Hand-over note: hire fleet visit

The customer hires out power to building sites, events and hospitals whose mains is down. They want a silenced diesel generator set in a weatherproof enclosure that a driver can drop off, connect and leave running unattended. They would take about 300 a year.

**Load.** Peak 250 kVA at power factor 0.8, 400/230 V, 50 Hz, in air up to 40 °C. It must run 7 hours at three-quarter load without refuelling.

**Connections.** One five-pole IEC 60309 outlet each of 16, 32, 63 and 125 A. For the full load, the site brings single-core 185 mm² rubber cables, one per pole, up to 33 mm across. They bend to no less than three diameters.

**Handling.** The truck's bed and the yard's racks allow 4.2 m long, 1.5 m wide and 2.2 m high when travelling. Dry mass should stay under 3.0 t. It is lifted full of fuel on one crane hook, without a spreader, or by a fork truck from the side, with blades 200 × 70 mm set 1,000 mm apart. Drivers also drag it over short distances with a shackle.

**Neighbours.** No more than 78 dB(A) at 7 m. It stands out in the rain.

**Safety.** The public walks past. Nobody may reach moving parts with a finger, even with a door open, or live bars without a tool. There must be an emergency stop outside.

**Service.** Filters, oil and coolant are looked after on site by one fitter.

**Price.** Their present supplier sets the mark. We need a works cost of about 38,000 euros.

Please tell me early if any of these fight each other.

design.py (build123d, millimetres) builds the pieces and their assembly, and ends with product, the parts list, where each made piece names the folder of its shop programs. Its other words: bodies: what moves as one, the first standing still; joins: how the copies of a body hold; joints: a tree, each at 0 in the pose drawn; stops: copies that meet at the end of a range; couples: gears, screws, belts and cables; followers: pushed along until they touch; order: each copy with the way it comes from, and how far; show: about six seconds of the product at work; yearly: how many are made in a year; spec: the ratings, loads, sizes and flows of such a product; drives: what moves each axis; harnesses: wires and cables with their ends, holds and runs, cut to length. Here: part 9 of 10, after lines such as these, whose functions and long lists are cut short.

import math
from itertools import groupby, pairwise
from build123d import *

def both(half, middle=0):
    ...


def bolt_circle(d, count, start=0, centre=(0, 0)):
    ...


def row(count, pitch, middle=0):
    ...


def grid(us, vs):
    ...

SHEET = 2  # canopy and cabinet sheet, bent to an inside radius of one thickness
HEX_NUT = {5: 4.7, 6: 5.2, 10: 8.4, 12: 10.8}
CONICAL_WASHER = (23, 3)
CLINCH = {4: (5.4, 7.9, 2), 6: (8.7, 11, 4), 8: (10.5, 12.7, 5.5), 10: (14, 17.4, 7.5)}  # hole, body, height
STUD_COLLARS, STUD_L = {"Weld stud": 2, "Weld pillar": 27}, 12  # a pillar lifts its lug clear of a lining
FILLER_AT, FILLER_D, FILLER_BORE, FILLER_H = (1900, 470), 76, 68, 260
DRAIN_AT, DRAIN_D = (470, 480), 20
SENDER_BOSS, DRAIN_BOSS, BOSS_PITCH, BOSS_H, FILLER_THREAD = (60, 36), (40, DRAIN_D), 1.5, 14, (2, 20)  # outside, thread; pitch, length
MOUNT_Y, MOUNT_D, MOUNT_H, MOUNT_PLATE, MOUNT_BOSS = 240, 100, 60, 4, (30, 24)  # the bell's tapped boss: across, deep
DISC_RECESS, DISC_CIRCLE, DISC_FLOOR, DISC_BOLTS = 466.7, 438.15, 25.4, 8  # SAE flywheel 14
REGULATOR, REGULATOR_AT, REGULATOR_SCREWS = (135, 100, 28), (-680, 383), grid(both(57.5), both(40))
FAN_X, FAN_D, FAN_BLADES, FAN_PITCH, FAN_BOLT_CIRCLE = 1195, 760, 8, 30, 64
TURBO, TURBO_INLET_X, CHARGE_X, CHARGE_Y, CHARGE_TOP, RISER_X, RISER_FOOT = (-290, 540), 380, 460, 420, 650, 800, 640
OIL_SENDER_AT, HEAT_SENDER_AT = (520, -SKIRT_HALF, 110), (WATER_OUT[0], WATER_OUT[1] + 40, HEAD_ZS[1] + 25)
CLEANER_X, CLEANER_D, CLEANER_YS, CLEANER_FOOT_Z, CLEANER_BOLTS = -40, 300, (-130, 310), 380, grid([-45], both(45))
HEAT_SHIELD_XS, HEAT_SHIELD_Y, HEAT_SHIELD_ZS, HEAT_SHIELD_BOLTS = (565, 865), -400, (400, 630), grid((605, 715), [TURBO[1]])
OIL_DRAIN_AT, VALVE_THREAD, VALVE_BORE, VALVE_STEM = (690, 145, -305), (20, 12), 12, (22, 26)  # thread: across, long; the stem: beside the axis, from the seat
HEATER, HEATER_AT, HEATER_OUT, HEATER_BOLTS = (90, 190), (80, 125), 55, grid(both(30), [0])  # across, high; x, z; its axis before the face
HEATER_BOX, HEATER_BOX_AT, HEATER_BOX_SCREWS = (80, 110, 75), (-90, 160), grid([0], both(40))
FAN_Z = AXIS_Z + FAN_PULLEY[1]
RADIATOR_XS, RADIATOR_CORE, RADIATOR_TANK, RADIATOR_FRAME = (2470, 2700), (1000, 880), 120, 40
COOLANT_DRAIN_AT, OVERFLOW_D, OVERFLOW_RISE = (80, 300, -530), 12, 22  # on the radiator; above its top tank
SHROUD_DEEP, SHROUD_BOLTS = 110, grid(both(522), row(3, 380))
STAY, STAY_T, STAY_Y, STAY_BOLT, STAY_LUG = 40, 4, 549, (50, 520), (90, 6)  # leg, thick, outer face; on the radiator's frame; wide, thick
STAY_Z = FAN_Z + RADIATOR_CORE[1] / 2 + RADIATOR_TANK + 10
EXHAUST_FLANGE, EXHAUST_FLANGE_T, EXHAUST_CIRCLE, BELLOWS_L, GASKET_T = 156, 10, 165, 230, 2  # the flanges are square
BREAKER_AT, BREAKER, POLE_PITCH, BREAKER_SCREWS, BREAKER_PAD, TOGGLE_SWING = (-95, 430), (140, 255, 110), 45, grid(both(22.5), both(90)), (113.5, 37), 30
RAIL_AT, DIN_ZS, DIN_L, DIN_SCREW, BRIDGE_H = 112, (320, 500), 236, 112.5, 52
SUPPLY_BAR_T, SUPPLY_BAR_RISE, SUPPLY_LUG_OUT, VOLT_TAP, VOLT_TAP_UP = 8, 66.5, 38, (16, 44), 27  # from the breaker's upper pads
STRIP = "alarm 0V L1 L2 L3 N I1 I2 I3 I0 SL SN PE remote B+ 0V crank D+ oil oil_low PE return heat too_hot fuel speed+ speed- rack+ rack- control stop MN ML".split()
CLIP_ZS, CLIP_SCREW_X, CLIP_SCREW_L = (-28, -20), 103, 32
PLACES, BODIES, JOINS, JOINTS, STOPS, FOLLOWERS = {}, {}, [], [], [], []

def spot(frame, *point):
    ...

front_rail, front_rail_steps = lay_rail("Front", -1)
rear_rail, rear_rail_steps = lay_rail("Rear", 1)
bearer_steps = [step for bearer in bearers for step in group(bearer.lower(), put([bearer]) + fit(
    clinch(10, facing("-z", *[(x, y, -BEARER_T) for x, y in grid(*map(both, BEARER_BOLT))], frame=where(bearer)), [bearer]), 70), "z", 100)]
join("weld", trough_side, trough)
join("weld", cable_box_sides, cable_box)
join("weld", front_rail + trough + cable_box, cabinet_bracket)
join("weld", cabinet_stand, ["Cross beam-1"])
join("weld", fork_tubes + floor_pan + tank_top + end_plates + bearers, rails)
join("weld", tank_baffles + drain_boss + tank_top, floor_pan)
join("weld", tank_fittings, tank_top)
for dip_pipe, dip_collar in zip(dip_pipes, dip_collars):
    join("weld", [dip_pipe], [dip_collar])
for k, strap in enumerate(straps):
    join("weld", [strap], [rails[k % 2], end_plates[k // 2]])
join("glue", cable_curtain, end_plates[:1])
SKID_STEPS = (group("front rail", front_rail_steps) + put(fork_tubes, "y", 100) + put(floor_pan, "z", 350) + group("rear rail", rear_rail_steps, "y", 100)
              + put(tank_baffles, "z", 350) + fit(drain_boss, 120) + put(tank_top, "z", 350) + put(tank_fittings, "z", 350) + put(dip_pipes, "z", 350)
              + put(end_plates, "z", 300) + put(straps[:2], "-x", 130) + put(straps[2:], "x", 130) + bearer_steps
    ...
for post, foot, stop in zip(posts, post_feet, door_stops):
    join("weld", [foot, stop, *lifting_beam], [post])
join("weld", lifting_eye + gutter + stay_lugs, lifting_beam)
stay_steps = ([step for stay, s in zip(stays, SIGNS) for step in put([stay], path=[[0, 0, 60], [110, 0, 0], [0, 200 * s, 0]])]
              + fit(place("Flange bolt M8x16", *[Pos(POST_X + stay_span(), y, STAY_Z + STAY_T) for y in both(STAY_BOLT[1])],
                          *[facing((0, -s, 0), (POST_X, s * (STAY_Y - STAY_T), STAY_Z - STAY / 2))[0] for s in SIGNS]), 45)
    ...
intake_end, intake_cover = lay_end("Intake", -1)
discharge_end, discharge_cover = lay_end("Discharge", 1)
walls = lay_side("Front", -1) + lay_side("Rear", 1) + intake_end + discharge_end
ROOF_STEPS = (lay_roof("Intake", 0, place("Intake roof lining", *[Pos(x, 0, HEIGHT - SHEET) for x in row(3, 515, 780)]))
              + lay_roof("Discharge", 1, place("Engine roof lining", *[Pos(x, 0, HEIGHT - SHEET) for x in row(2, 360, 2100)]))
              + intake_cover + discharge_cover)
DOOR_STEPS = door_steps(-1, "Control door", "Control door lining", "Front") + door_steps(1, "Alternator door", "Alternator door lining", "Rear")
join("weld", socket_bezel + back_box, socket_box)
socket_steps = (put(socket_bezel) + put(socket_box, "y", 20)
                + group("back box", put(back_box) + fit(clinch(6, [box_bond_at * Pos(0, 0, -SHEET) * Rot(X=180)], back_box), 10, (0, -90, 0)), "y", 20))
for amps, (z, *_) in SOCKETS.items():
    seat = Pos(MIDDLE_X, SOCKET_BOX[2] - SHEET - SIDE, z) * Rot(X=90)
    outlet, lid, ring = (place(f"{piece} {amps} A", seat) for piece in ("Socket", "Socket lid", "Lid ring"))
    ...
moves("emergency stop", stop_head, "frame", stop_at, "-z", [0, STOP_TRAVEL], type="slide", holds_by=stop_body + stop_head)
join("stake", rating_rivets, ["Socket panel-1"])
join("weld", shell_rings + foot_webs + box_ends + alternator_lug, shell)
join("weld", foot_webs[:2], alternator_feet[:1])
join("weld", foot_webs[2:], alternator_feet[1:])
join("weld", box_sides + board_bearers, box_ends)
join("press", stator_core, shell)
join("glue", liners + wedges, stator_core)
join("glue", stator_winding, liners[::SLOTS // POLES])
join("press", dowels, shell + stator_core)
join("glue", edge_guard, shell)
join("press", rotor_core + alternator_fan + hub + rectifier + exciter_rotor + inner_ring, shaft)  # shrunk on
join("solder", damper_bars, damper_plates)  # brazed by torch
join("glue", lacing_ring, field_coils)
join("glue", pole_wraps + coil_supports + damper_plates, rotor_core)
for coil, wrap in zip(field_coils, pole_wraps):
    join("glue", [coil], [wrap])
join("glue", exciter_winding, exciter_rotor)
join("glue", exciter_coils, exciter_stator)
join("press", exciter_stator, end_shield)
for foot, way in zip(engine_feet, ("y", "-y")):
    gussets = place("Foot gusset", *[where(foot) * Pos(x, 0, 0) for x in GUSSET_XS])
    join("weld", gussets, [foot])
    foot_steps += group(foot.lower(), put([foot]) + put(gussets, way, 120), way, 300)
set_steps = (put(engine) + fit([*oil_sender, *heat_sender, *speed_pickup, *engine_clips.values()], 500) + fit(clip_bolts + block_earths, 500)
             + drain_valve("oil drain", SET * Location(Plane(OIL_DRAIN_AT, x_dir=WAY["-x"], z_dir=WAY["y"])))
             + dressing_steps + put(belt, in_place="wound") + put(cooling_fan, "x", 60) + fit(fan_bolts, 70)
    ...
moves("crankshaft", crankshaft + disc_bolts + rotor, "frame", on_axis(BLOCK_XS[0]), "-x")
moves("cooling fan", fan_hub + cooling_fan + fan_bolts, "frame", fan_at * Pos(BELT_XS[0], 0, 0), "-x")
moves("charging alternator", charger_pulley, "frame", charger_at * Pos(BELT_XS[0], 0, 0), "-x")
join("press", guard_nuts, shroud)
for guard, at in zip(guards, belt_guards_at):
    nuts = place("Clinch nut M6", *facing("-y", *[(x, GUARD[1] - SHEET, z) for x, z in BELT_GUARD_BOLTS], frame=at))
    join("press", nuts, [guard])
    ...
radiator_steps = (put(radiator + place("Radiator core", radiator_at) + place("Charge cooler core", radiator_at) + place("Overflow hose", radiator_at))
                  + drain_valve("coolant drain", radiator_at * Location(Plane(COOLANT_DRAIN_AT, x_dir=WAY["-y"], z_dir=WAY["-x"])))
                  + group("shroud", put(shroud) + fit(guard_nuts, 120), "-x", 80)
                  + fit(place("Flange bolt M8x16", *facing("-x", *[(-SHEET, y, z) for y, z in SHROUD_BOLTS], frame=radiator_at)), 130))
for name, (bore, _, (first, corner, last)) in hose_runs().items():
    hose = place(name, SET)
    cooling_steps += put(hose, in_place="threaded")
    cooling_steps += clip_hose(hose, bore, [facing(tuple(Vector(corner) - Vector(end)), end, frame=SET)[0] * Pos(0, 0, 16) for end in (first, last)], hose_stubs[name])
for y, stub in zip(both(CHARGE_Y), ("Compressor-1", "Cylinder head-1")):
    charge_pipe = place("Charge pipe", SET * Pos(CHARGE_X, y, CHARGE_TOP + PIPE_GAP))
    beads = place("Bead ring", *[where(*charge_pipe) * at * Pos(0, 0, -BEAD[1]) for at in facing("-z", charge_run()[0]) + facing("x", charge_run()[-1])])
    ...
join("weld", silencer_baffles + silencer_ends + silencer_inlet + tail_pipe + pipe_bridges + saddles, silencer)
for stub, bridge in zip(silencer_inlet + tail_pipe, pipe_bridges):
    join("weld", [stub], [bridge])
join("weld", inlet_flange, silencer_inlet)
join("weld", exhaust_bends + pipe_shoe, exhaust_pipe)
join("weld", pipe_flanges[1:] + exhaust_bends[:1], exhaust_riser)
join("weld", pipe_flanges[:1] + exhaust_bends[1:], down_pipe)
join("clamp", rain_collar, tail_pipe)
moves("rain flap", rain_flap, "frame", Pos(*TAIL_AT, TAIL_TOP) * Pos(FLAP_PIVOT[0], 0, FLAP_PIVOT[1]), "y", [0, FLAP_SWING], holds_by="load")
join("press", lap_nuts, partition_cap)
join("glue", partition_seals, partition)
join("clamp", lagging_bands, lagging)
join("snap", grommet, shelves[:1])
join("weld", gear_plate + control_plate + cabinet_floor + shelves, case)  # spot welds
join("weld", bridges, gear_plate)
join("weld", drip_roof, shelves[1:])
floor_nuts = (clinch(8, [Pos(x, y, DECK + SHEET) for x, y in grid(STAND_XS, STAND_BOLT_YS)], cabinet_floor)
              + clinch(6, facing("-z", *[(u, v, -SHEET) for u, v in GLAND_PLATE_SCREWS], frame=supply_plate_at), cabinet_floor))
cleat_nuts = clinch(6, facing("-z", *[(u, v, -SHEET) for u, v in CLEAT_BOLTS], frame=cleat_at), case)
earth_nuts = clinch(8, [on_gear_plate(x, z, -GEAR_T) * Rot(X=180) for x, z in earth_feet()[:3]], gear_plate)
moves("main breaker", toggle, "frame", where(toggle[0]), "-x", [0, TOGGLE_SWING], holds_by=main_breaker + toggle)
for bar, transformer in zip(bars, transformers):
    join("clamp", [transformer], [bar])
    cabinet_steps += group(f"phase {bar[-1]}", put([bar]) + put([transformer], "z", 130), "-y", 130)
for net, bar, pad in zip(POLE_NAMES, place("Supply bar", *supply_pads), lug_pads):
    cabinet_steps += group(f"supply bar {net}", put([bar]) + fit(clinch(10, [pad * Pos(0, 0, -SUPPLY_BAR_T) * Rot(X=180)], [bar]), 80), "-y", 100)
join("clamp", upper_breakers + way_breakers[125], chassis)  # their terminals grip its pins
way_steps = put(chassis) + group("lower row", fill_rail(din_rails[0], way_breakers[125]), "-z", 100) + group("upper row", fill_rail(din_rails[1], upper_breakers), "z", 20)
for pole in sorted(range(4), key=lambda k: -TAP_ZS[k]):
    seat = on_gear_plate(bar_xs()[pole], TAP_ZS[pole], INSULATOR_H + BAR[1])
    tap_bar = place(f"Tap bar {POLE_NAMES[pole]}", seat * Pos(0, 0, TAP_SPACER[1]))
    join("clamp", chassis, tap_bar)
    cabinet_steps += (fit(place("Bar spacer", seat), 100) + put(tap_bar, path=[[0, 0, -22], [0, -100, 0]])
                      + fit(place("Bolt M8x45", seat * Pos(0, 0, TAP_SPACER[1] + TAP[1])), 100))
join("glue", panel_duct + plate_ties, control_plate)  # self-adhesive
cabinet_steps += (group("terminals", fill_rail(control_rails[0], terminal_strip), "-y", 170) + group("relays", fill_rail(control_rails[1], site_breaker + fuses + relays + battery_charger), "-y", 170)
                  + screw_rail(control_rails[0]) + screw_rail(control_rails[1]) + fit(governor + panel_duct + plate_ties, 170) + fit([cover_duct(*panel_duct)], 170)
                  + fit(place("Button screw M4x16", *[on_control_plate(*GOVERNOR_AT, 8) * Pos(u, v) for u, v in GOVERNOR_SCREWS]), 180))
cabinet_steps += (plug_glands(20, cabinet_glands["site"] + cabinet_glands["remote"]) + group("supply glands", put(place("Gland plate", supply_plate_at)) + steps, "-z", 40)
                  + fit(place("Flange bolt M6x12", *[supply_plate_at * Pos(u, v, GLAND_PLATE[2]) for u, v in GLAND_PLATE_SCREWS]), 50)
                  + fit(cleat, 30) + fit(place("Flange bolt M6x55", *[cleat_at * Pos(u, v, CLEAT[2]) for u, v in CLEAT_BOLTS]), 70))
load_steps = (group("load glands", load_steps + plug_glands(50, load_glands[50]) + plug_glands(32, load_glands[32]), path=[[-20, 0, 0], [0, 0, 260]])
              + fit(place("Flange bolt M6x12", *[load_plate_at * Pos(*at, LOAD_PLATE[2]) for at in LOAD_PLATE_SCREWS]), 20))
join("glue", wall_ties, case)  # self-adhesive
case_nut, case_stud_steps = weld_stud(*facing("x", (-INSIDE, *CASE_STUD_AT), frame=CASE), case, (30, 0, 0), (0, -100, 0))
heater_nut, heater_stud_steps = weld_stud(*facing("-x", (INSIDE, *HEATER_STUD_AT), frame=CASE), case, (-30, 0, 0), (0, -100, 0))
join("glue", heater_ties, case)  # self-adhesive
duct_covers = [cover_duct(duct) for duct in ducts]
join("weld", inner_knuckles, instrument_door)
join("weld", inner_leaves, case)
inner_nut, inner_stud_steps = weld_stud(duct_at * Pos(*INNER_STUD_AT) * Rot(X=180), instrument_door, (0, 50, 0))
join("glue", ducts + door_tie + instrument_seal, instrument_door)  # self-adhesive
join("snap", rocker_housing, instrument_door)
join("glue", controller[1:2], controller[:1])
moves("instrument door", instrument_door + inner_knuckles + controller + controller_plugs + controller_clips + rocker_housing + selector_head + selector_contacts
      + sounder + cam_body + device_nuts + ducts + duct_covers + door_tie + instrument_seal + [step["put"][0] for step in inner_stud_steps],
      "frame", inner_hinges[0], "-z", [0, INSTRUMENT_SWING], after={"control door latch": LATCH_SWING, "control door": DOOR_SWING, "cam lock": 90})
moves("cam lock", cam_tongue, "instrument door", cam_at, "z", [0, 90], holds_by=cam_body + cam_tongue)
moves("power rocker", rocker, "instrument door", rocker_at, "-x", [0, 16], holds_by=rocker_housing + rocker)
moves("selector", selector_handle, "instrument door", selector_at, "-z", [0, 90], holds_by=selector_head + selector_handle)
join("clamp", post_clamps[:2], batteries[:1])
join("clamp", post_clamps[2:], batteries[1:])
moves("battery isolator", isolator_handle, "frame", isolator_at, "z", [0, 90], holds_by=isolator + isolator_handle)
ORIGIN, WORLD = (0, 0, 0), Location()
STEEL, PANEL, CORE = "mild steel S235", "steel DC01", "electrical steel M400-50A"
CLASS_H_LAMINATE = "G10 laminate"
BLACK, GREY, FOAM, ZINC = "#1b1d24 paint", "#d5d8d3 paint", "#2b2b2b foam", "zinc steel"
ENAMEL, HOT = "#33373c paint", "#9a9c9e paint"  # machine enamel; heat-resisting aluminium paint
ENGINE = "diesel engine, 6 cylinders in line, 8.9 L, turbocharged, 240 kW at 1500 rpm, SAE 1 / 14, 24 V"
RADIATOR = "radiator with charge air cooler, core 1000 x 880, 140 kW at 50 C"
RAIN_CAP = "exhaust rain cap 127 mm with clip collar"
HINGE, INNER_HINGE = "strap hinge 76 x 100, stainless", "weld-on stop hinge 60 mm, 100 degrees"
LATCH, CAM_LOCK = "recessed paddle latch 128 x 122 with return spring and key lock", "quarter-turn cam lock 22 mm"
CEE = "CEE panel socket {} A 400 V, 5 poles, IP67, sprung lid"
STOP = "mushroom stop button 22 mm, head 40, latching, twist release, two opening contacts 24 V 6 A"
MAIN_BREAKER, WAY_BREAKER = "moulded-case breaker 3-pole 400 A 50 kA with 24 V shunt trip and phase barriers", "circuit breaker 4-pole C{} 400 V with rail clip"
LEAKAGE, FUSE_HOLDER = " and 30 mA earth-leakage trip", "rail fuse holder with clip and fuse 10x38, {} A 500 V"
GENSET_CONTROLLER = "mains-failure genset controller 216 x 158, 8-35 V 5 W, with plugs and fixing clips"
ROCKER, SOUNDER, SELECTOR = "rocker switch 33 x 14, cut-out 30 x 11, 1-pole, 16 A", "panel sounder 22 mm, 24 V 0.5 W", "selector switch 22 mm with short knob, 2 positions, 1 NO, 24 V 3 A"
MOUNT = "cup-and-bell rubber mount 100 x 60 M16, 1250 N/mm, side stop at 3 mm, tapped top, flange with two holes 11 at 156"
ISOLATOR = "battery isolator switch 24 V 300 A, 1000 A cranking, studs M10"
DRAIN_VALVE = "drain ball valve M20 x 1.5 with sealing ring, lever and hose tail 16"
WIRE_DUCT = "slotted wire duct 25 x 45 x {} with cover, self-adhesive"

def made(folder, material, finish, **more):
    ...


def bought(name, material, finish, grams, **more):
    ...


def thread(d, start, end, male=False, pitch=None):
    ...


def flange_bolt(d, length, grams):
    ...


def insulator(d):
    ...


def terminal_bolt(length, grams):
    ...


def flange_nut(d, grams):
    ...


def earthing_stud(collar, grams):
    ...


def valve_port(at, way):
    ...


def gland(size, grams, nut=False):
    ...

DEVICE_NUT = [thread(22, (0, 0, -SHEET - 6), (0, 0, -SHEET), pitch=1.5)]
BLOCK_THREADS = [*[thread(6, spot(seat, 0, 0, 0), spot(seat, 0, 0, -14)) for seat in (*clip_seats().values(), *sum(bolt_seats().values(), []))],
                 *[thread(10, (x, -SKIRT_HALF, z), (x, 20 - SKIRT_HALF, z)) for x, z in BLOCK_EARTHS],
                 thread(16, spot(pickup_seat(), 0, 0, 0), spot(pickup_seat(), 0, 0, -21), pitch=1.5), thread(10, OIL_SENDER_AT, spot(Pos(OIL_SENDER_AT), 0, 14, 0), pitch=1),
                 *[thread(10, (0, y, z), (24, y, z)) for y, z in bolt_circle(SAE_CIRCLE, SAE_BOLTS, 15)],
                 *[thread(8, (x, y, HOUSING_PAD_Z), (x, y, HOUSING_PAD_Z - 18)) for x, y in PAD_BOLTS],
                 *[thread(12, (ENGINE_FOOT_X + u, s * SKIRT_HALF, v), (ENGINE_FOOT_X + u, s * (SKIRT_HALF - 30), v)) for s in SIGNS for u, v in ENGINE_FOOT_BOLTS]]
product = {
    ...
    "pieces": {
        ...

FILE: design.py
        "Lifting pad": made("lifting_pad", STEEL, BLACK),
        "Fork tube": made("fork_tube", STEEL, BLACK),
        "Cable end plate": made("cable_end_plate", STEEL, BLACK),
        "Far end plate": made("far_end_plate", STEEL, BLACK),
        "Cable curtain": made("cable_curtain", "rubber EPDM", "black rubber"),
        "Floor pan": made("floor_pan", STEEL, BLACK),
        "Tank top": made("tank_top", STEEL, BLACK),
        "Tank baffle": made("tank_baffle", STEEL, "steel"),
        "Filler neck": made("filler_neck", STEEL, BLACK, threads=[thread(FILLER_D, (0, 0, FILLER_H), (0, 0, FILLER_H - FILLER_THREAD[1]), male=True, pitch=FILLER_THREAD[0])]),
        "Filler cap": bought("fuel filler cap M76 x 2", "aluminium", "aluminium", 210, threads=[thread(FILLER_D, (0, 0, -18), (0, 0, 0), pitch=2)]),
        "Dip pipe": made("dip_pipe", STEEL, BLACK),
        "Dip collar": made("dip_collar", STEEL, BLACK),
        "Tank vent": made("tank_vent", STEEL, BLACK),
        "Sender boss": made("sender_boss", STEEL, BLACK),
        "Fuel sender": bought("fuel level sender 140 mm with dial, 10-180 ohm, M36 x 1.5", "stainless steel", "stainless steel", 260,
                              threads=[thread(36, (0, 0, 0), (0, 0, -12), male=True, pitch=1.5)]),
        "Drain boss": made("drain_boss", STEEL, BLACK),
        "Drain port": bought("drain fitting M20 x 1.5 with hose tail 16 and screw cap", "brass", "brass", 110, threads=[thread(DRAIN_D, (0, 0, 0), (0, 0, -8), male=True, pitch=BOSS_PITCH)]),
        "Drain plug": bought("drain plug M20 x 1.5 with sealing ring", "steel", ZINC, 65, threads=[thread(DRAIN_D, (0, 0, 0), (0, 0, -14), male=True, pitch=1.5)]),
        "Cross beam": made("cross_beam", STEEL, BLACK),
        "Beam cheek": made("beam_cheek", STEEL, BLACK),
        "Bearer": made("bearer", STEEL, BLACK),
        "Cabinet bracket": made("cabinet_bracket", STEEL, BLACK),
        "Trough side": made("trough_side", PANEL, BLACK),
        "Cable trough": made("cable_trough", PANEL, BLACK),
        "Cable box": made("cable_box", STEEL, BLACK),
        "Cable box side": made("cable_box_side", STEEL, BLACK),
        "Load gland plate": made("load_gland_plate", "aluminium 5052-H32", "aluminium"),
        "Cabinet stand": made("cabinet_stand", STEEL, BLACK),
        "Battery plinth": made("battery_plinth", STEEL, BLACK),
        "Heater stand": made("heater_stand", STEEL, BLACK),
        "Tie bar": made("tie_bar", STEEL, BLACK),
        "Isolator stand": made("isolator_stand", STEEL, BLACK),
        "Mount plate": bought(MOUNT, "zinc steel", ZINC, 700),
        "Mount bell": bought(MOUNT, "zinc steel", ZINC, 770, threads=[thread(16, (0, 0, 0), (0, 0, MOUNT_BOSS[1]))]),
        "Mount rubber": bought(MOUNT, "rubber, 70 shore a", "black", 457, flexible=True),
        "Earth stud": {"bought": "ISO4017 M12x60"},
        "Earth lug": bought("tubular cable lug 95 mm2, M12", "copper", "copper", 60),
        "Earth washer": bought("large washer 13 x 37 x 3, ISO 7093", "steel", ZINC, 22),
        "Front intake corner": made("front_intake_corner", PANEL, GREY),

        "Rear intake corner": made("rear_intake_corner", PANEL, GREY),
        "Front discharge panel": made("front_discharge_panel", PANEL, GREY),
        "Rear discharge panel": made("rear_discharge_panel", PANEL, GREY),
        "Short header": made("short_header", PANEL, GREY),
        "Long header": made("long_header", PANEL, GREY),
        "Sill": made("sill", PANEL, GREY),
        "Socket panel": made("socket_panel", PANEL, GREY),
        "Rear middle panel": made("rear_middle_panel", PANEL, GREY),
        "End sill": made("end_sill", PANEL, GREY),
        "End header": made("end_header", PANEL, GREY),
        "Intake cover": made("intake_cover", PANEL, GREY),
        "Discharge cover": made("discharge_cover", PANEL, GREY),
        "Corner baffle": made("corner_baffle", PANEL, GREY),
        "End baffle": made("end_baffle", PANEL, GREY),
        "Short louvre": made("short_louvre", PANEL, GREY),
        "Long louvre": made("long_louvre", PANEL, GREY),
        "Hole plug": bought("hole plug 25 mm, flat head 30, panel 0.8 to 3.2", "pa66", "black plastic", 2),
        "Corner lining": made("corner_lining", "foam", FOAM),
        "Discharge lining": made("discharge_lining", "foam", FOAM),
        "Socket panel lining": made("socket_panel_lining", "foam", FOAM),
        "Rear middle lining": made("rear_middle_lining", "foam", FOAM),
        "Header lining": made("header_lining", "foam", FOAM),
        "Intake cover lining": made("intake_cover_lining", "foam", FOAM),
        "Discharge cover lining": made("discharge_cover_lining", "foam", FOAM),
        "Post": made("post", STEEL, GREY),
        "Post foot": made("post_foot", STEEL, GREY),
        "Door stop": made("door_stop", PANEL, GREY),
        "Lifting beam": made("lifting_beam", "structural steel S355", GREY),
        "Stay lug": made("stay_lug", STEEL, GREY),
        "Lifting eye": made("lifting_eye", "structural steel S355", GREY),
        "Roof gutter": made("roof_gutter", PANEL, GREY),
        "Intake roof": made("intake_roof", PANEL, GREY),
        "Discharge roof": made("discharge_roof", PANEL, GREY),
        "Roof bow": made("roof_bow", PANEL, GREY),
        "Outlet ledge": made("outlet_ledge", STEEL, GREY),
        "Outlet grating": bought("pressed steel grating DIN 24537, 728 x 1058, bars 25 x 2, mesh 33 x 66, with a banded cut-out, uncoated", STEEL, GREY, 13500),
        "Intake roof lining": made("intake_roof_lining", "foam", FOAM),
        "Engine roof lining": made("engine_roof_lining", "foam", FOAM),
        "Coolant hatch": made("coolant_hatch", PANEL, GREY),
        "Control door": made("control_door", PANEL, GREY),
        "Front engine door": made("front_engine_door", PANEL, GREY),
        "Alternator door": made("alternator_door", PANEL, GREY),
        "Rear engine door": made("rear_engine_door", PANEL, GREY),
        "Door baffle": made("door_baffle", PANEL, GREY),
        "Door stiffener": made("door_stiffener", PANEL, GREY),
        "Weld stud": earthing_stud(STUD_COLLARS["Weld stud"], 5),
        "Weld pillar": earthing_stud(STUD_COLLARS["Weld pillar"], 35),
        "Control door lining": made("control_door_lining", "foam", FOAM),
        "Alternator door lining": made("alternator_door_lining", "foam", FOAM),
        "Engine door lining": made("engine_door_lining", "foam", FOAM),
        "Window pane": bought("toughened glass pane 340 x 250 x 4", "glass", "clear", 850),
        "Short door seal": bought("door seal strip 18 x 12, 2.8 m", "rubber EPDM sponge", "black rubber", 300),
        "Long door seal": bought("door seal strip 18 x 12, 3.8 m", "rubber EPDM sponge", "black rubber", 400),
        "Hinge leaf": bought(HINGE, "stainless steel 304", "polished stainless steel", 85),
        "Hinge strap": bought(HINGE, "stainless steel 304", "polished stainless steel", 90),
        "Latch pan": bought(LATCH, "stainless steel 304", "polished stainless steel", 390),
        "Latch lock": bought(LATCH, "pa6", "black plastic", 50),
        "Latch paddle": bought(LATCH, "stainless steel 304", "polished stainless steel", 190),
        "Latch bolt": bought(LATCH, "stainless steel 304", "stainless steel", 75),
        "Socket box": made("socket_box", PANEL, GREY),
        "Socket bezel": made("socket_bezel", PANEL, GREY),
        "Socket back box": made("socket_back_box", PANEL, GREY),
        "Back box lid": made("back_box_lid", PANEL, GREY),
        "Socket 16 A": bought(CEE.format(16), "pa6", "light grey plastic", 130),
        "Socket lid 16 A": bought(CEE.format(16), "pa6", "#d8243c plastic", 25),
        "Lid ring 16 A": bought(CEE.format(16), "pa6", "white plastic", 20),
        "Socket 32 A": bought(CEE.format(32), "pa6", "light grey plastic", 200),
        "Socket lid 32 A": bought(CEE.format(32), "pa6", "#d8243c plastic", 35),
        "Lid ring 32 A": bought(CEE.format(32), "pa6", "white plastic", 25),
        "Socket 63 A": bought(CEE.format(63), "pa6", "#6c7690 plastic", 520),
        "Socket lid 63 A": bought(CEE.format(63), "pa6", "#d8243c plastic", 45),
        "Lid ring 63 A": bought(CEE.format(63), "pa6", "#a4abc4 plastic", 35),
        "Socket 125 A": bought(CEE.format(125), "pa6", "#6c7690 plastic", 900),
        "Socket lid 125 A": bought(CEE.format(125), "pa6", "#d8243c plastic", 60),
        "Lid ring 125 A": bought(CEE.format(125), "pa6", "#a4abc4 plastic", 45),
        "Stop shroud": bought("recessed shroud for a 22 mm stop button, 108 x 108", "ABS", "black plastic", 85),
        "Stop legend": bought("legend disc 66 mm for a 22 mm stop button", "ABS", "yellow plastic", 3),
        "Stop body": bought(STOP, "pa6", "yellow plastic", 14, threads=[thread(22, (0, 0, -13), (0, 0, -0.5), male=True, pitch=1.5)]),
        "Stop head": bought(STOP, "pa6", "red plastic", 14),
        "Stop nut": bought(STOP, "pa6", "grey plastic", 4, threads=DEVICE_NUT),
        "Stop contacts": bought(STOP, "pa6", "grey plastic", 28),
        "Rating plate": made("rating_plate", "aluminium 5052-H32", "aluminium"),
        "Alternator shell": made("alternator_shell", STEEL, ENAMEL),
        "Shell ring": made("shell_ring", STEEL, ENAMEL),
        "Alternator foot": made("alternator_foot", STEEL, ENAMEL),
        "Foot web": made("foot_web", STEEL, ENAMEL),
        "Alternator lug": made("alternator_lug", STEEL, ENAMEL),
        "Stator dowel": bought("grooved pin 12 x 24, ISO 8740", "steel", "steel", 21),
        "Edge guard": bought("edge protection strip for 6 mm plate, 320 long", "silicone", "black rubber", 11, flexible=True),
        "Stator core": made("stator_core", CORE, "steel"),
        "Stator winding": made("stator_winding", "copper winding", "copper"),
        "Slot liner": made("slot_liner", "insulation winding", "#e8dfc0 plastic"),
        "Slot wedge": made("slot_wedge", CLASS_H_LAMINATE, "green plastic"),
        "Rotor shaft": made("rotor_shaft", "steel C45", "steel"),
        "Shaft key": bought("parallel key DIN6885 A 22 x 14 x 56, steel C45", "steel C45", "steel", 125),
        "Rotor core": made("rotor_core", CORE, "steel"),
        "Damper plate": made("damper_plate", "copper ETP", "copper"),
        "Damper bar": made("damper_bar", "copper ETP", "copper"),
        "Pole wrap": made("pole_wrap", "insulation winding", "#e8dfc0 plastic"),
        "V block": made("v_block", CLASS_H_LAMINATE, "green plastic"),
        "Lacing ring": made("lacing_ring", CLASS_H_LAMINATE, "green plastic"),
        "Coil support": made("coil_support", "alloy steel 42CrMo4", "steel"),
        "Field coil": made("field_coil", "copper winding", "copper"),
        "Alternator fan": made("alternator_fan", "aluminium A356", "aluminium"),
        "Coupling hub": made("coupling_hub", "steel C45", "blackened steel"),
        "Coupling disc": made("coupling_disc", "spring steel", "blackened steel"),
        "Disc clamp ring": made("disc_clamp_ring", STEEL, ZINC),
        "Adaptor": made("adaptor", "cast iron", ENAMEL),
        "Outlet screen": made("outlet_screen", PANEL, ZINC),
        "End shield": made("end_shield", "cast iron", ENAMEL),
        "Inlet screen": made("inlet_screen", PANEL, ZINC),
        "Bearing cap": made("bearing_cap", STEEL, ENAMEL),
        "Bearing inner ring": {"bought": "BEARING 6314"},
        "Bearing outer ring": {"bought": "BEARING 6314"},
        "Exciter rotor core": made("exciter_rotor_core", CORE, "steel"),
        "Exciter winding": made("exciter_winding", "copper winding", "copper"),
        "Exciter stator core": made("exciter_stator_core", CORE, "steel"),
        "Exciter field coil": made("exciter_field_coil", "copper winding", "copper"),
        "Rectifier disc": made("rectifier_disc", "G10 laminate", "green plastic"),
        "Diode plate": made("diode_plate", "aluminium 5052-H32", "aluminium"),
        "Varistor": bought("varistor 26 mm 275 V with two tags", "epoxy and copper", "blue plastic", 25),
        "Diode": bought("stud diode 70 A 1200 V, M6, cathode to stud", "copper", "nickel", 17, threads=[thread(6, (0, 0, 0), (0, 0, -11), male=True)]),
        "Reverse diode": bought("stud diode 70 A 1200 V, M6, anode to stud", "copper", "nickel", 17, threads=[thread(6, (0, 0, 0), (0, 0, -11), male=True)]),
        "Terminal box end": made("terminal_box_end", STEEL, ENAMEL),
        "Terminal box side": made("terminal_box_side", STEEL, ENAMEL),
        "Terminal box cable side": made("terminal_box_cable_side", STEEL, ENAMEL),
        "Board bearer": made("board_bearer", STEEL, ENAMEL),
        "Terminal board": made("terminal_board", "GPO-3 laminate", "red plastic"),
        "Terminal link": made("terminal_link", "copper ETP", "tin"),
        "Gland plate": made("gland_plate", "aluminium 5052-H32", "aluminium"),
        "Voltage regulator": bought("automatic voltage regulator 135 x 100, 230 V in, 90 V 4 A out", "aluminium and resin", "black plastic", 400,
                                    threads=[thread(4, (u, v, 0), (u, v, 8)) for u, v in REGULATOR_SCREWS]),
        "Terminal box lid": made("terminal_box_lid", PANEL, ENAMEL),
        "Engine block": bought(ENGINE, "cast iron", ENAMEL, 335000, threads=BLOCK_THREADS),
        "Crankshaft": bought(ENGINE, "forged steel", "steel", 150000, threads=[thread(12, (DISC_FLOOR, y, z), (DISC_FLOOR + 26, y, z)) for y, z in bolt_circle(DISC_CIRCLE, DISC_BOLTS, 22.5)]),
        "Sump": bought(ENGINE, "steel", ENAMEL, 11000, threads=[valve_port(OIL_DRAIN_AT, "-y")]),
        "Drain valve": bought(DRAIN_VALVE, "brass", "brass", 190, threads=[thread(VALVE_THREAD[0], ORIGIN, (0, 0, -VALVE_THREAD[1]), male=True, pitch=1.5)]),
        "Drain lever": bought(DRAIN_VALVE, "steel", "red paint", 30),
        "Cylinder head": bought(ENGINE, "cast iron", ENAMEL, 95000, threads=[thread(14, HEAT_SENDER_AT, spot(Pos(HEAT_SENDER_AT), 0, -22, 0), pitch=1.5)]),
        "Rocker cover": bought(ENGINE, "aluminium", ENAMEL, 5000),
        "Exhaust manifold": bought(ENGINE, "cast iron", "#6b4a3a paint", 30000,
                                   threads=[thread(10, (x, y, RISER_FOOT), (x, y, RISER_FOOT - 14)) for x, y in bolt_circle(EXHAUST_CIRCLE, 4, 45, (RISER_X, TURBO[0]))]
                                   + [thread(8, (x, HEAT_SHIELD_Y + SHEET, z), (x, HEAT_SHIELD_Y + 20, z)) for x, z in HEAT_SHIELD_BOLTS]),
        "Compressor": bought(ENGINE, "aluminium", "aluminium", 3500),
        "Injection pump": bought(ENGINE, "aluminium and steel", "aluminium", 19000),
        "Injector pipes": bought(ENGINE, "steel", ZINC, 1000),
        "Fuel inlet pipe": bought(ENGINE, "steel", ZINC, 40),
        "Fuel suction pipe": bought(ENGINE, "steel", ZINC, 360),
        "Fuel lift pipe": bought(ENGINE, "steel", ZINC, 310),
        "Fuel gallery pipe": bought(ENGINE, "steel", ZINC, 220),
        "Fuel return pipe": bought(ENGINE, "steel", ZINC, 60),
        "Dipstick": bought(ENGINE, "steel", "yellow paint", 150),
        "Breather": bought(ENGINE, "steel", ENAMEL, 350),
        "Turbo oil feed": bought(ENGINE, "steel", ZINC, 120),
        "Turbo oil drain": bought(ENGINE, "steel", ZINC, 160),
        "Speed pickup": bought("magnetic speed pickup M16 x 1.5", "stainless steel", "stainless steel", 90, threads=[thread(16, (0, 0, 0), (0, 0, -20), male=True, pitch=1.5)]),
        "Conduit clip": bought("rubber-lined P-clip 16, M6", "steel and EPDM", ZINC, 9),
        "Oil pressure sender": bought("oil pressure sender 0-10 bar with alarm contact, M10 x 1", "steel", ZINC, 140, threads=[thread(10, (0, 0, 0), (0, 0, -10), male=True, pitch=1)]),
        "Coolant sender": bought("coolant temperature sender 40-120 C with alarm contact, M14 x 1.5", "brass", "brass", 55, threads=[thread(14, (0, 0, 0), (0, 0, -16), male=True, pitch=1.5)]),
        "Fuel filter": bought(ENGINE, "steel", "white paint", 1300),
        "Oil filter": bought(ENGINE, "steel", "white paint", 1900),
        "Start box": bought("starter relay 24 V 100 A in a sealed box with strip fuses 15, 30 and 60 A, with leads", "PA6-GF30 V0 and copper", "black plastic", 380),
        "Starter": bought(ENGINE, "steel and copper", "aluminium", 13000),
        "Charging alternator": bought(ENGINE, "aluminium and copper", "aluminium", 7000),
        "Charger pulley": bought(ENGINE, "steel", ZINC, 600),
        "Fan hub": bought(ENGINE, "cast iron", "steel", 7500, threads=[thread(10, (FAN_X, y, z), (FAN_X - 30, y, z)) for y, z in bolt_circle(FAN_BOLT_CIRCLE, 4)]),
        "Fan belt": bought("ribbed belt 8PK 1545", "rubber EPDM", "black rubber", 250),
        "Cooling fan": bought("pusher fan 760 mm, 8 blades, 5 m3/s at 1680 rpm, 9 kW", "PA6-GF30", "white plastic", 4500),
        "Foot gusset": made("foot_gusset", STEEL, BLACK),
        "Engine foot": made("engine_foot", STEEL, BLACK),
        "Air cleaner": bought("dry air cleaner 300 x 440 with bands, 18 m3/min", "steel", BLACK, 9000,
                              threads=[thread(8, (x, y, CLEANER_FOOT_Z), (x, y, CLEANER_FOOT_Z + 16)) for x, y in CLEANER_BOLTS]),
        "Cleaner bracket": made("cleaner_bracket", STEEL, BLACK),
        "Heat shield": made("heat_shield", "stainless steel 304", "stainless steel"),
        "Coolant heater": bought("coolant heater 230 V 1500 W with thermostat 40 C and thermal cut-out, hose stubs 16", "aluminium", "aluminium", 1500,
                                 threads=[thread(8, (u, 0, v), (u, -16, v)) for u, v in HEATER_BOLTS]),
        "Heater switch box": bought("enclosed 2-pole breaker 10 A 230 V with 30 mA earth-leakage trip, IP65, two glands", "PC V0", "light grey plastic", 480,
                                    threads=[thread(6, (u, 0, v), (u, -10, v)) for u, v in HEATER_BOX_SCREWS]),
        "Intake hose": bought("moulded air hose elbow 100 mm", "rubber EPDM", "black rubber", 1100, flexible=True),
        "Top hose": bought("moulded coolant hose 50 mm, upper", "rubber EPDM", "black rubber", 700, flexible=True),
        "Bottom hose": bought("moulded coolant hose 50 mm, lower", "rubber EPDM", "black rubber", 600, flexible=True),
        "Charge pipe": made("charge_pipe", STEEL, BLACK),
        "Bead ring": made("bead_ring", STEEL, BLACK),
        "Charge hose": bought("charge air hump hose 76 x 110, 4 plies, 5 bar, 220 C", "silicone", "#c8452c rubber", 190, flexible=True),
        "Hose clip 60": bought("worm-drive hose clip 50-70", "stainless steel", "stainless steel", 30, flexible=True),
        "Hose clip 86": bought("T-bolt hose clip 83-91", "stainless steel", "stainless steel", 60, flexible=True),
        "Hose clip 110": bought("worm-drive hose clip 100-120", "stainless steel", "stainless steel", 42, flexible=True),
        "Radiator": bought(RADIATOR, "steel", BLACK, 52000,
                           threads=[*[thread(8, (STAY_BOLT[0], y, STAY_Z - FAN_Z), (STAY_BOLT[0], y, STAY_Z - FAN_Z - 20)) for y in both(STAY_BOLT[1])],
                                    valve_port(COOLANT_DRAIN_AT, "x"), *[thread(8, (x, y, z), (x + 20, y, z)) for x in (0, RADIATOR_XS[1] - RADIATOR_XS[0] - 20) for y, z in SHROUD_BOLTS]]),
        "Radiator core": bought(RADIATOR, "aluminium", "dark grey paint", 42000),
        "Overflow hose": bought(RADIATOR, "rubber EPDM", "black rubber", 130),
        "Charge cooler core": bought(RADIATOR, "aluminium", "aluminium", 18000),
        "Fan shroud": made("fan_shroud", PANEL, BLACK),
        "Fan guard": made("fan_guard", STEEL, BLACK),
        "Guard post": made("guard_post", STEEL, BLACK),
        "Guard rib": made("guard_rib", STEEL, BLACK),
        "Belt apron": made("belt_apron", PANEL, BLACK),
        "Lower back guard": made("lower_back_guard", PANEL, BLACK),
        "Upper back guard": made("upper_back_guard", PANEL, BLACK),
        "Slide cover": made("slide_cover", STEEL, BLACK),
        "Belt guard": made("belt_guard", PANEL, BLACK),
        "Radiator stay": made("radiator_stay", STEEL, BLACK),
        "Pipe rest": made("pipe_rest", STEEL, BLACK),
        "Partition": made("partition", PANEL, GREY),
        "Partition cap": made("partition_cap", PANEL, GREY),
        "Partition seal": bought("sponge strip 26 x 17, 1.4 m, self-adhesive", "rubber EPDM sponge", "black rubber", 110),
        "Exhaust bellows": bought("flanged exhaust bellows DN125 x 230, two plies, 15 mm sideways", "stainless steel 304", "stainless steel", 3900),
        "Pipe shoe": made("pipe_shoe", STEEL, HOT),
        "Shoe bush": bought("spacer bush 12 x 8.4 x 6.3", "stainless steel 304", "stainless steel", 3),
        "Exhaust flange": made("exhaust_flange", STEEL, HOT),
        "Exhaust gasket": bought("exhaust gasket DN125, four holes on 165, steel-cored graphite 2 mm, 650 C", "graphite", "#4a4b4d paint", 55),
        "Exhaust pipe": made("exhaust_pipe", STEEL, HOT),
        "Exhaust riser": made("exhaust_riser", STEEL, HOT),
        "Exhaust down pipe": made("exhaust_down_pipe", STEEL, HOT),
        "Exhaust bend": bought("welding bend 90 degrees, 127 x 3, radius 190", STEEL, HOT, 2740),
        "Silencer jacket": bought("laced silencer lagging jacket 400 x 1000 x 25, 650 C", "glass fibre felt", "#b9bbbd fabric", 6000, flexible=True),
        "Exhaust lagging": bought("exhaust lagging jacket 127 x 20, 1 m, 650 C", "glass fibre felt", "#b9bbbd fabric", 1700, flexible=True),
        "Lagging band": bought("worm-drive hose clip 150-170", "stainless steel", "stainless steel", 50, flexible=True),
        "Silencer shell": made("silencer_shell", STEEL, HOT),
        "Silencer end": made("silencer_end", STEEL, HOT),
        "Silencer baffle": made("silencer_baffle", STEEL, HOT),
        "Silencer inlet": made("silencer_inlet", STEEL, HOT),
        "Tail pipe": made("tail_pipe", STEEL, HOT),
        "Pipe bridge": made("pipe_bridge", STEEL, HOT),
        "Silencer saddle": made("silencer_saddle", STEEL, HOT),
        "Rain cap collar": bought(RAIN_CAP, "steel", ZINC, 280),
        "Rain cap flap": bought(RAIN_CAP, "steel", ZINC, 300),
        "Cabinet case": made("cabinet_case", PANEL, GREY),
        "Cabinet floor": made("cabinet_floor", PANEL, GREY),
        "Cabinet shelf": made("cabinet_shelf", PANEL, GREY),
        "Cabinet top": made("cabinet_top", PANEL, GREY),
        "Drip roof": made("drip_roof", PANEL, GREY),
        "Control plate": made("control_plate", PANEL, GREY),
        "Cable cleat": bought("split cable cleat, four ways 21 at 55", "PA6-GF30 V0", "black plastic", 330),
        "Grommet": bought("open grommet for a 25 mm hole, bore 19", "rubber EPDM", "black rubber", 3),
        "Gear plate": made("gear_plate", PANEL, GREY),
        "Breaker cover": made("breaker_cover", PANEL, GREY),
        "Breaker barrier": made("breaker_barrier", "GPO-3 laminate", "red plastic"),
        "Main breaker": bought(MAIN_BREAKER, "BMC", "dark grey plastic", 6000,
                               threads=[thread(10, (x, y, BREAKER_PAD[1]), (x, y, BREAKER_PAD[1] - 18)) for x, y in grid(row(3, POLE_PITCH), both(BREAKER_PAD[0]))]),
        "Breaker toggle": bought(MAIN_BREAKER, "PA6-GF30 V0", "black plastic", 30),
        "Supply bar": made("supply_bar", "copper ETP", "tin"),
        "Main earth bar": made("main_earth_bar", "copper ETP", "tin"),
        "Neutral link": made("neutral_link", "copper ETP", "tin"),
        "Link spacer": made("link_spacer", "copper ETP", "tin"),
        "Load bar": made("load_bar", "copper ETP", "tin"),
        "Tap bar L1": made("tap_bar_l1", "copper ETP", "tin"),
        "Tap bar L2": made("tap_bar_l2", "copper ETP", "tin"),
        "Tap bar L3": made("tap_bar_l3", "copper ETP", "tin"),
        "Tap bar N": made("tap_bar_n", "copper ETP", "tin"),
        "Bar spacer": made("bar_spacer", "copper ETP", "tin"),
        "Earth bar": made("earth_bar", "copper ETP", "tin"),
        "Busbar chassis": bought("insulated busbar chassis 4-pole 250 A, four ways, with clamp terminals", "PA6-GF30 V0 and copper", "grey plastic", 1300),
        "Bar insulator": insulator(8),
        "Neutral insulator": insulator(10),
        "Current transformer": bought("current transformer 400/5, window 30.5 x 10.5, with bar clamp", "PC V0 with iron and copper", "black plastic", 250),
        "Rail bridge": made("rail_bridge", PANEL, GREY),
        "DIN rail": bought(f"DIN rail 35 x 7.5 x {DIN_L}", "steel", ZINC, 85),
        "Socket breaker 16 A": bought(WAY_BREAKER.format(16) + LEAKAGE, "PA6-GF30 V0", "light grey plastic", 420),
        "Socket breaker 32 A": bought(WAY_BREAKER.format(32) + LEAKAGE, "PA6-GF30 V0", "light grey plastic", 420),
        "Socket breaker 63 A": bought(WAY_BREAKER.format(63), "PA6-GF30 V0", "light grey plastic", 460),
        "Socket breaker 125 A": bought(WAY_BREAKER.format(125), "PA6-GF30 V0", "light grey plastic", 820),
        "Fuse holder 6 A": bought(FUSE_HOLDER.format(6), "PA6-GF30 V0", "white plastic", 60),
        "Fuse holder 12 A": bought(FUSE_HOLDER.format(12), "PA6-GF30 V0", "white plastic", 60),
        "Fused tap": bought("busbar voltage tap M5 with lead and fuse 6x32, 2 A 500 V 50 kA", "PA6 V0 and brass", "black plastic", 22, threads=[thread(5, (0, 0, 0), (0, 0, -SUPPLY_BAR_T), male=True)]),
        "Site breaker": bought("circuit breaker 2-pole C10 230 V with rail clip" + LEAKAGE, "PA6 V0", "white plastic", 200),
        "Relay": bought("power relay 24 V 1.5 W, 1 NO 30 A, on a rail base with clip", "PA6-GF30 V0", "dark grey plastic", 110),
        "Battery charger": bought("battery charger 230 V to 24 V 3 A with rail clip", "PC-ABS V0", "dark grey plastic", 320),
        "Terminal strip": bought(f"row of {len(STRIP)} terminals 4 mm2 32 A, each with its rail clip, with bridges and end stops; the PE ways earth on the rail", "PA6 V0", "grey plastic", 240),
        "Speed governor": bought("electronic speed governor 140 x 96, 24 V, 7 A out", "aluminium and resin", "aluminium", 450),
        "Instrument door": made("instrument_door", PANEL, GREY),
        "Instrument door seal": bought("sponge strip 15 x 25, 1.3 m, self-adhesive", "rubber EPDM sponge", "black rubber", 90),
        "Inner hinge leaf": bought(INNER_HINGE, STEEL, GREY, 50),
        "Inner hinge knuckle": bought(INNER_HINGE, STEEL, GREY, 25),
        "Cam lock body": bought(CAM_LOCK, "zinc", "chrome", 40, threads=[thread(22, (0, 0, -20), (0, 0, -0.5), male=True, pitch=1.5)]),
        "Cam lock tongue": bought(CAM_LOCK, "steel", ZINC, 35),
        "Cam lock nut": bought(CAM_LOCK, "steel", ZINC, 10, threads=DEVICE_NUT),
        "Controller": bought(GENSET_CONTROLLER, "PC-ABS V0", "#22242c plastic", 190),
        "Controller display": bought(GENSET_CONTROLLER, "glass", "#7fa3ad plastic", 20),
        "Controller circuit": bought(GENSET_CONTROLLER, "FR4", "#14532d plastic", 150),
        "Controller cover": bought(GENSET_CONTROLLER, "PC-ABS V0", "black plastic", 60),
        "Controller USB": bought(GENSET_CONTROLLER, "brass", "nickel", 4),
        "Controller plugs": bought(GENSET_CONTROLLER, "pa66", "#62b866 plastic", 80),
        "Controller clip": bought(GENSET_CONTROLLER, "pa66", "black plastic", 3, threads=[thread(4, *[(CLIP_SCREW_X, 0, z) for z in CLIP_ZS])]),
        "Clip screw": bought(GENSET_CONTROLLER, "steel", ZINC, 4, threads=[thread(4, ORIGIN, (0, 0, -CLIP_SCREW_L), male=True)]),
        "Rocker housing": bought(ROCKER, "pa66", "black plastic", 6),
        "Rocker": bought(ROCKER, "pc", "#7a1c1c plastic", 2),
        "Sounder": bought(SOUNDER, "pa6", "black plastic", 22, threads=[thread(22, (0, 0, -16), (0, 0, -0.5), male=True, pitch=1.5)]),
        "Sounder nut": bought(SOUNDER, "pa6", "black plastic", 3, threads=DEVICE_NUT),
        "Selector head": bought(SELECTOR, "pa6", "black plastic", 12, threads=[thread(22, (0, 0, -16), (0, 0, -0.5), male=True, pitch=1.5)]),
        "Selector handle": bought(SELECTOR, "pa6", "black plastic", 7),
        "Selector nut": bought(SELECTOR, "zinc", ZINC, 10, threads=DEVICE_NUT),
        "Selector contacts": bought(SELECTOR, "pa6", "black plastic", 20),
        "Selector screw": bought(SELECTOR, "steel", ZINC, 2),
        "Top duct": bought(WIRE_DUCT.format(361), "PVC", "#a9a9b0 plastic", 77),
        "Top duct cover": bought(WIRE_DUCT.format(361), "PVC", "#a9a9b0 plastic", 18),
        "Bottom duct": bought(WIRE_DUCT.format(300), "PVC", "#a9a9b0 plastic", 65),
        "Bottom duct cover": bought(WIRE_DUCT.format(300), "PVC", "#a9a9b0 plastic", 15),
        "Side duct": bought(WIRE_DUCT.format(200), "PVC", "#a9a9b0 plastic", 45),
        "Side duct cover": bought(WIRE_DUCT.format(200), "PVC", "#a9a9b0 plastic", 10),
        "Panel duct": bought(WIRE_DUCT.format(400), "PVC", "#a9a9b0 plastic", 85),
        "Panel duct cover": bought(WIRE_DUCT.format(400), "PVC", "#a9a9b0 plastic", 20),
        "Tie base": bought("cable tie base 20 x 20, self-adhesive", "pa66", "white plastic", 1),
        "Battery": bought("starter battery 12 V 100 Ah 850 A, 353 x 175 x 190", "PP and lead", "black plastic", 24000),
        "Post clamp minus": bought("battery post clamp, minus, with pinch bolt and barrel for 70 mm2", "brass", "tin", 95),
        "Post clamp plus": bought("battery post clamp, plus, with pinch bolt and barrel for 70 mm2", "brass", "tin", 95),
        "Isolator body": bought(ISOLATOR, "PA6-GF30 V0 and copper", "black plastic", 260),
        "Isolator handle": bought(ISOLATOR, "pa6", "red plastic", 25),
        "Battery strap": made("battery_strap", STEEL, BLACK),
        "Gland M20": gland(20, 10),
        "Gland nut M20": gland(20, 2, nut=True),
        "Gland M25": gland(25, 17),
        "Gland nut M25": gland(25, 3, nut=True),
        "Gland M32": gland(32, 30),
        "Gland nut M32": gland(32, 6, nut=True),
        "Gland plug M20": bought("sealing plug for a cable gland M20", "pa6", "red plastic", 2),
        "Gland plug M32": bought("sealing plug for a cable gland M32", "pa6", "red plastic", 8),
        "Gland M40": gland(40, 55),
        "Gland nut M40": gland(40, 11, nut=True),
        "Gland M50": gland(50, 95),
        "Gland nut M50": gland(50, 16, nut=True),
        "Gland plug M50": bought("sealing plug for a cable gland M50", "pa6", "red plastic", 28),
        "Bolt M8x45": {"bought": "ISO4017 M8x45"},
        "Bolt M10x20": {"bought": "ISO4017 M10x20"},
        "Bolt M10x25": {"bought": "ISO4017 M10x25"},
        "Bolt M10x30": {"bought": "ISO4017 M10x30"},
        "Bolt M10x35": {"bought": "ISO4017 M10x35"},
        "Bolt M10x50": {"bought": "ISO4017 M10x50"},
        "Bolt M12x25": {"bought": "ISO4017 M12x25"},
        "Bolt M12x35": {"bought": "ISO4017 M12x35"},
        "Bolt M16x35": {"bought": "ISO4017 M16x35"},
        "Terminal bolt M10x25": terminal_bolt(25, 33),
        "Terminal bolt M10x35": terminal_bolt(35, 39),
        "Flange bolt M6x12": flange_bolt(6, 12, 7),
        "Flange bolt M6x20": flange_bolt(6, 20, 8),
        "Flange bolt M8x16": flange_bolt(8, 16, 16),
        "Flange bolt M8x20": flange_bolt(8, 20, 17),
        "Flange bolt M6x55": flange_bolt(6, 55, 14),
        "Flange bolt M8x60": flange_bolt(8, 60, 29),
        "Flange bolt M8x80": flange_bolt(8, 80, 37),
        "Cap screw M5x16": {"bought": "ISO4762 M5x16"},
        "Cap screw M5x30": {"bought": "ISO4762 M5x30"},
        "Button screw M4": {"bought": "ISO7380 M4x10", "finish": "stainless steel"},
        "Button screw M4x16": {"bought": "ISO7380 M4x16", "finish": "stainless steel"},
        "Button screw M6": {"bought": "ISO7380 M6x12", "finish": "stainless steel"},
        "Nut M10": {"bought": "ISO4032 M10"},
        "Nut M12": {"bought": "ISO4032 M12"},
        "Bolt M16x30": {"bought": "ISO4017 M16x30"},
        "Flange nut M6": flange_nut(6, 3.5),
        "Rivet 3": {"bought": "RIVET 3x3"},
        "Rivet 5": {"bought": "RIVET 5x5", "finish": "stainless steel"},
        "Flange nut M8": flange_nut(8, 7.5),
        "Flange nut M10": flange_nut(10, 12),
        "Terminal nut M10": bought("hex nut M10, class 8, with captive conical spring washer DIN 6796, zinc plated", "steel, class 8", ZINC, 17,
                                   threads=[thread(10, (0, 0, 0), (0, 0, CONICAL_WASHER[1] + HEX_NUT[10]))]),
        "Clinch nut M4": {"bought": "CLINCH M4"},
        "Clinch nut M6": {"bought": "CLINCH M6"},
        "Clinch nut M8": bought("self-clinching nut M8 for a hole of 10.5, zinc plated", "steel", ZINC, 3.5, threads=[thread(8, (0, 0, -0.9), (0, 0, CLINCH[8][2]))]),
        "Clinch nut M10": bought("self-clinching nut M10 for a hole of 14, class 10, zinc plated", "steel", ZINC, 9, threads=[thread(10, (0, 0, -0.9), (0, 0, CLINCH[10][2]))]),
        "Washer M12": {"bought": "ISO7089 M12"},
    },
    "bodies": {"frame": front_rail, **BODIES},

    "joins": JOINS,
    "joints": JOINTS,
    "stops": STOPS,
    "followers": FOLLOWERS,
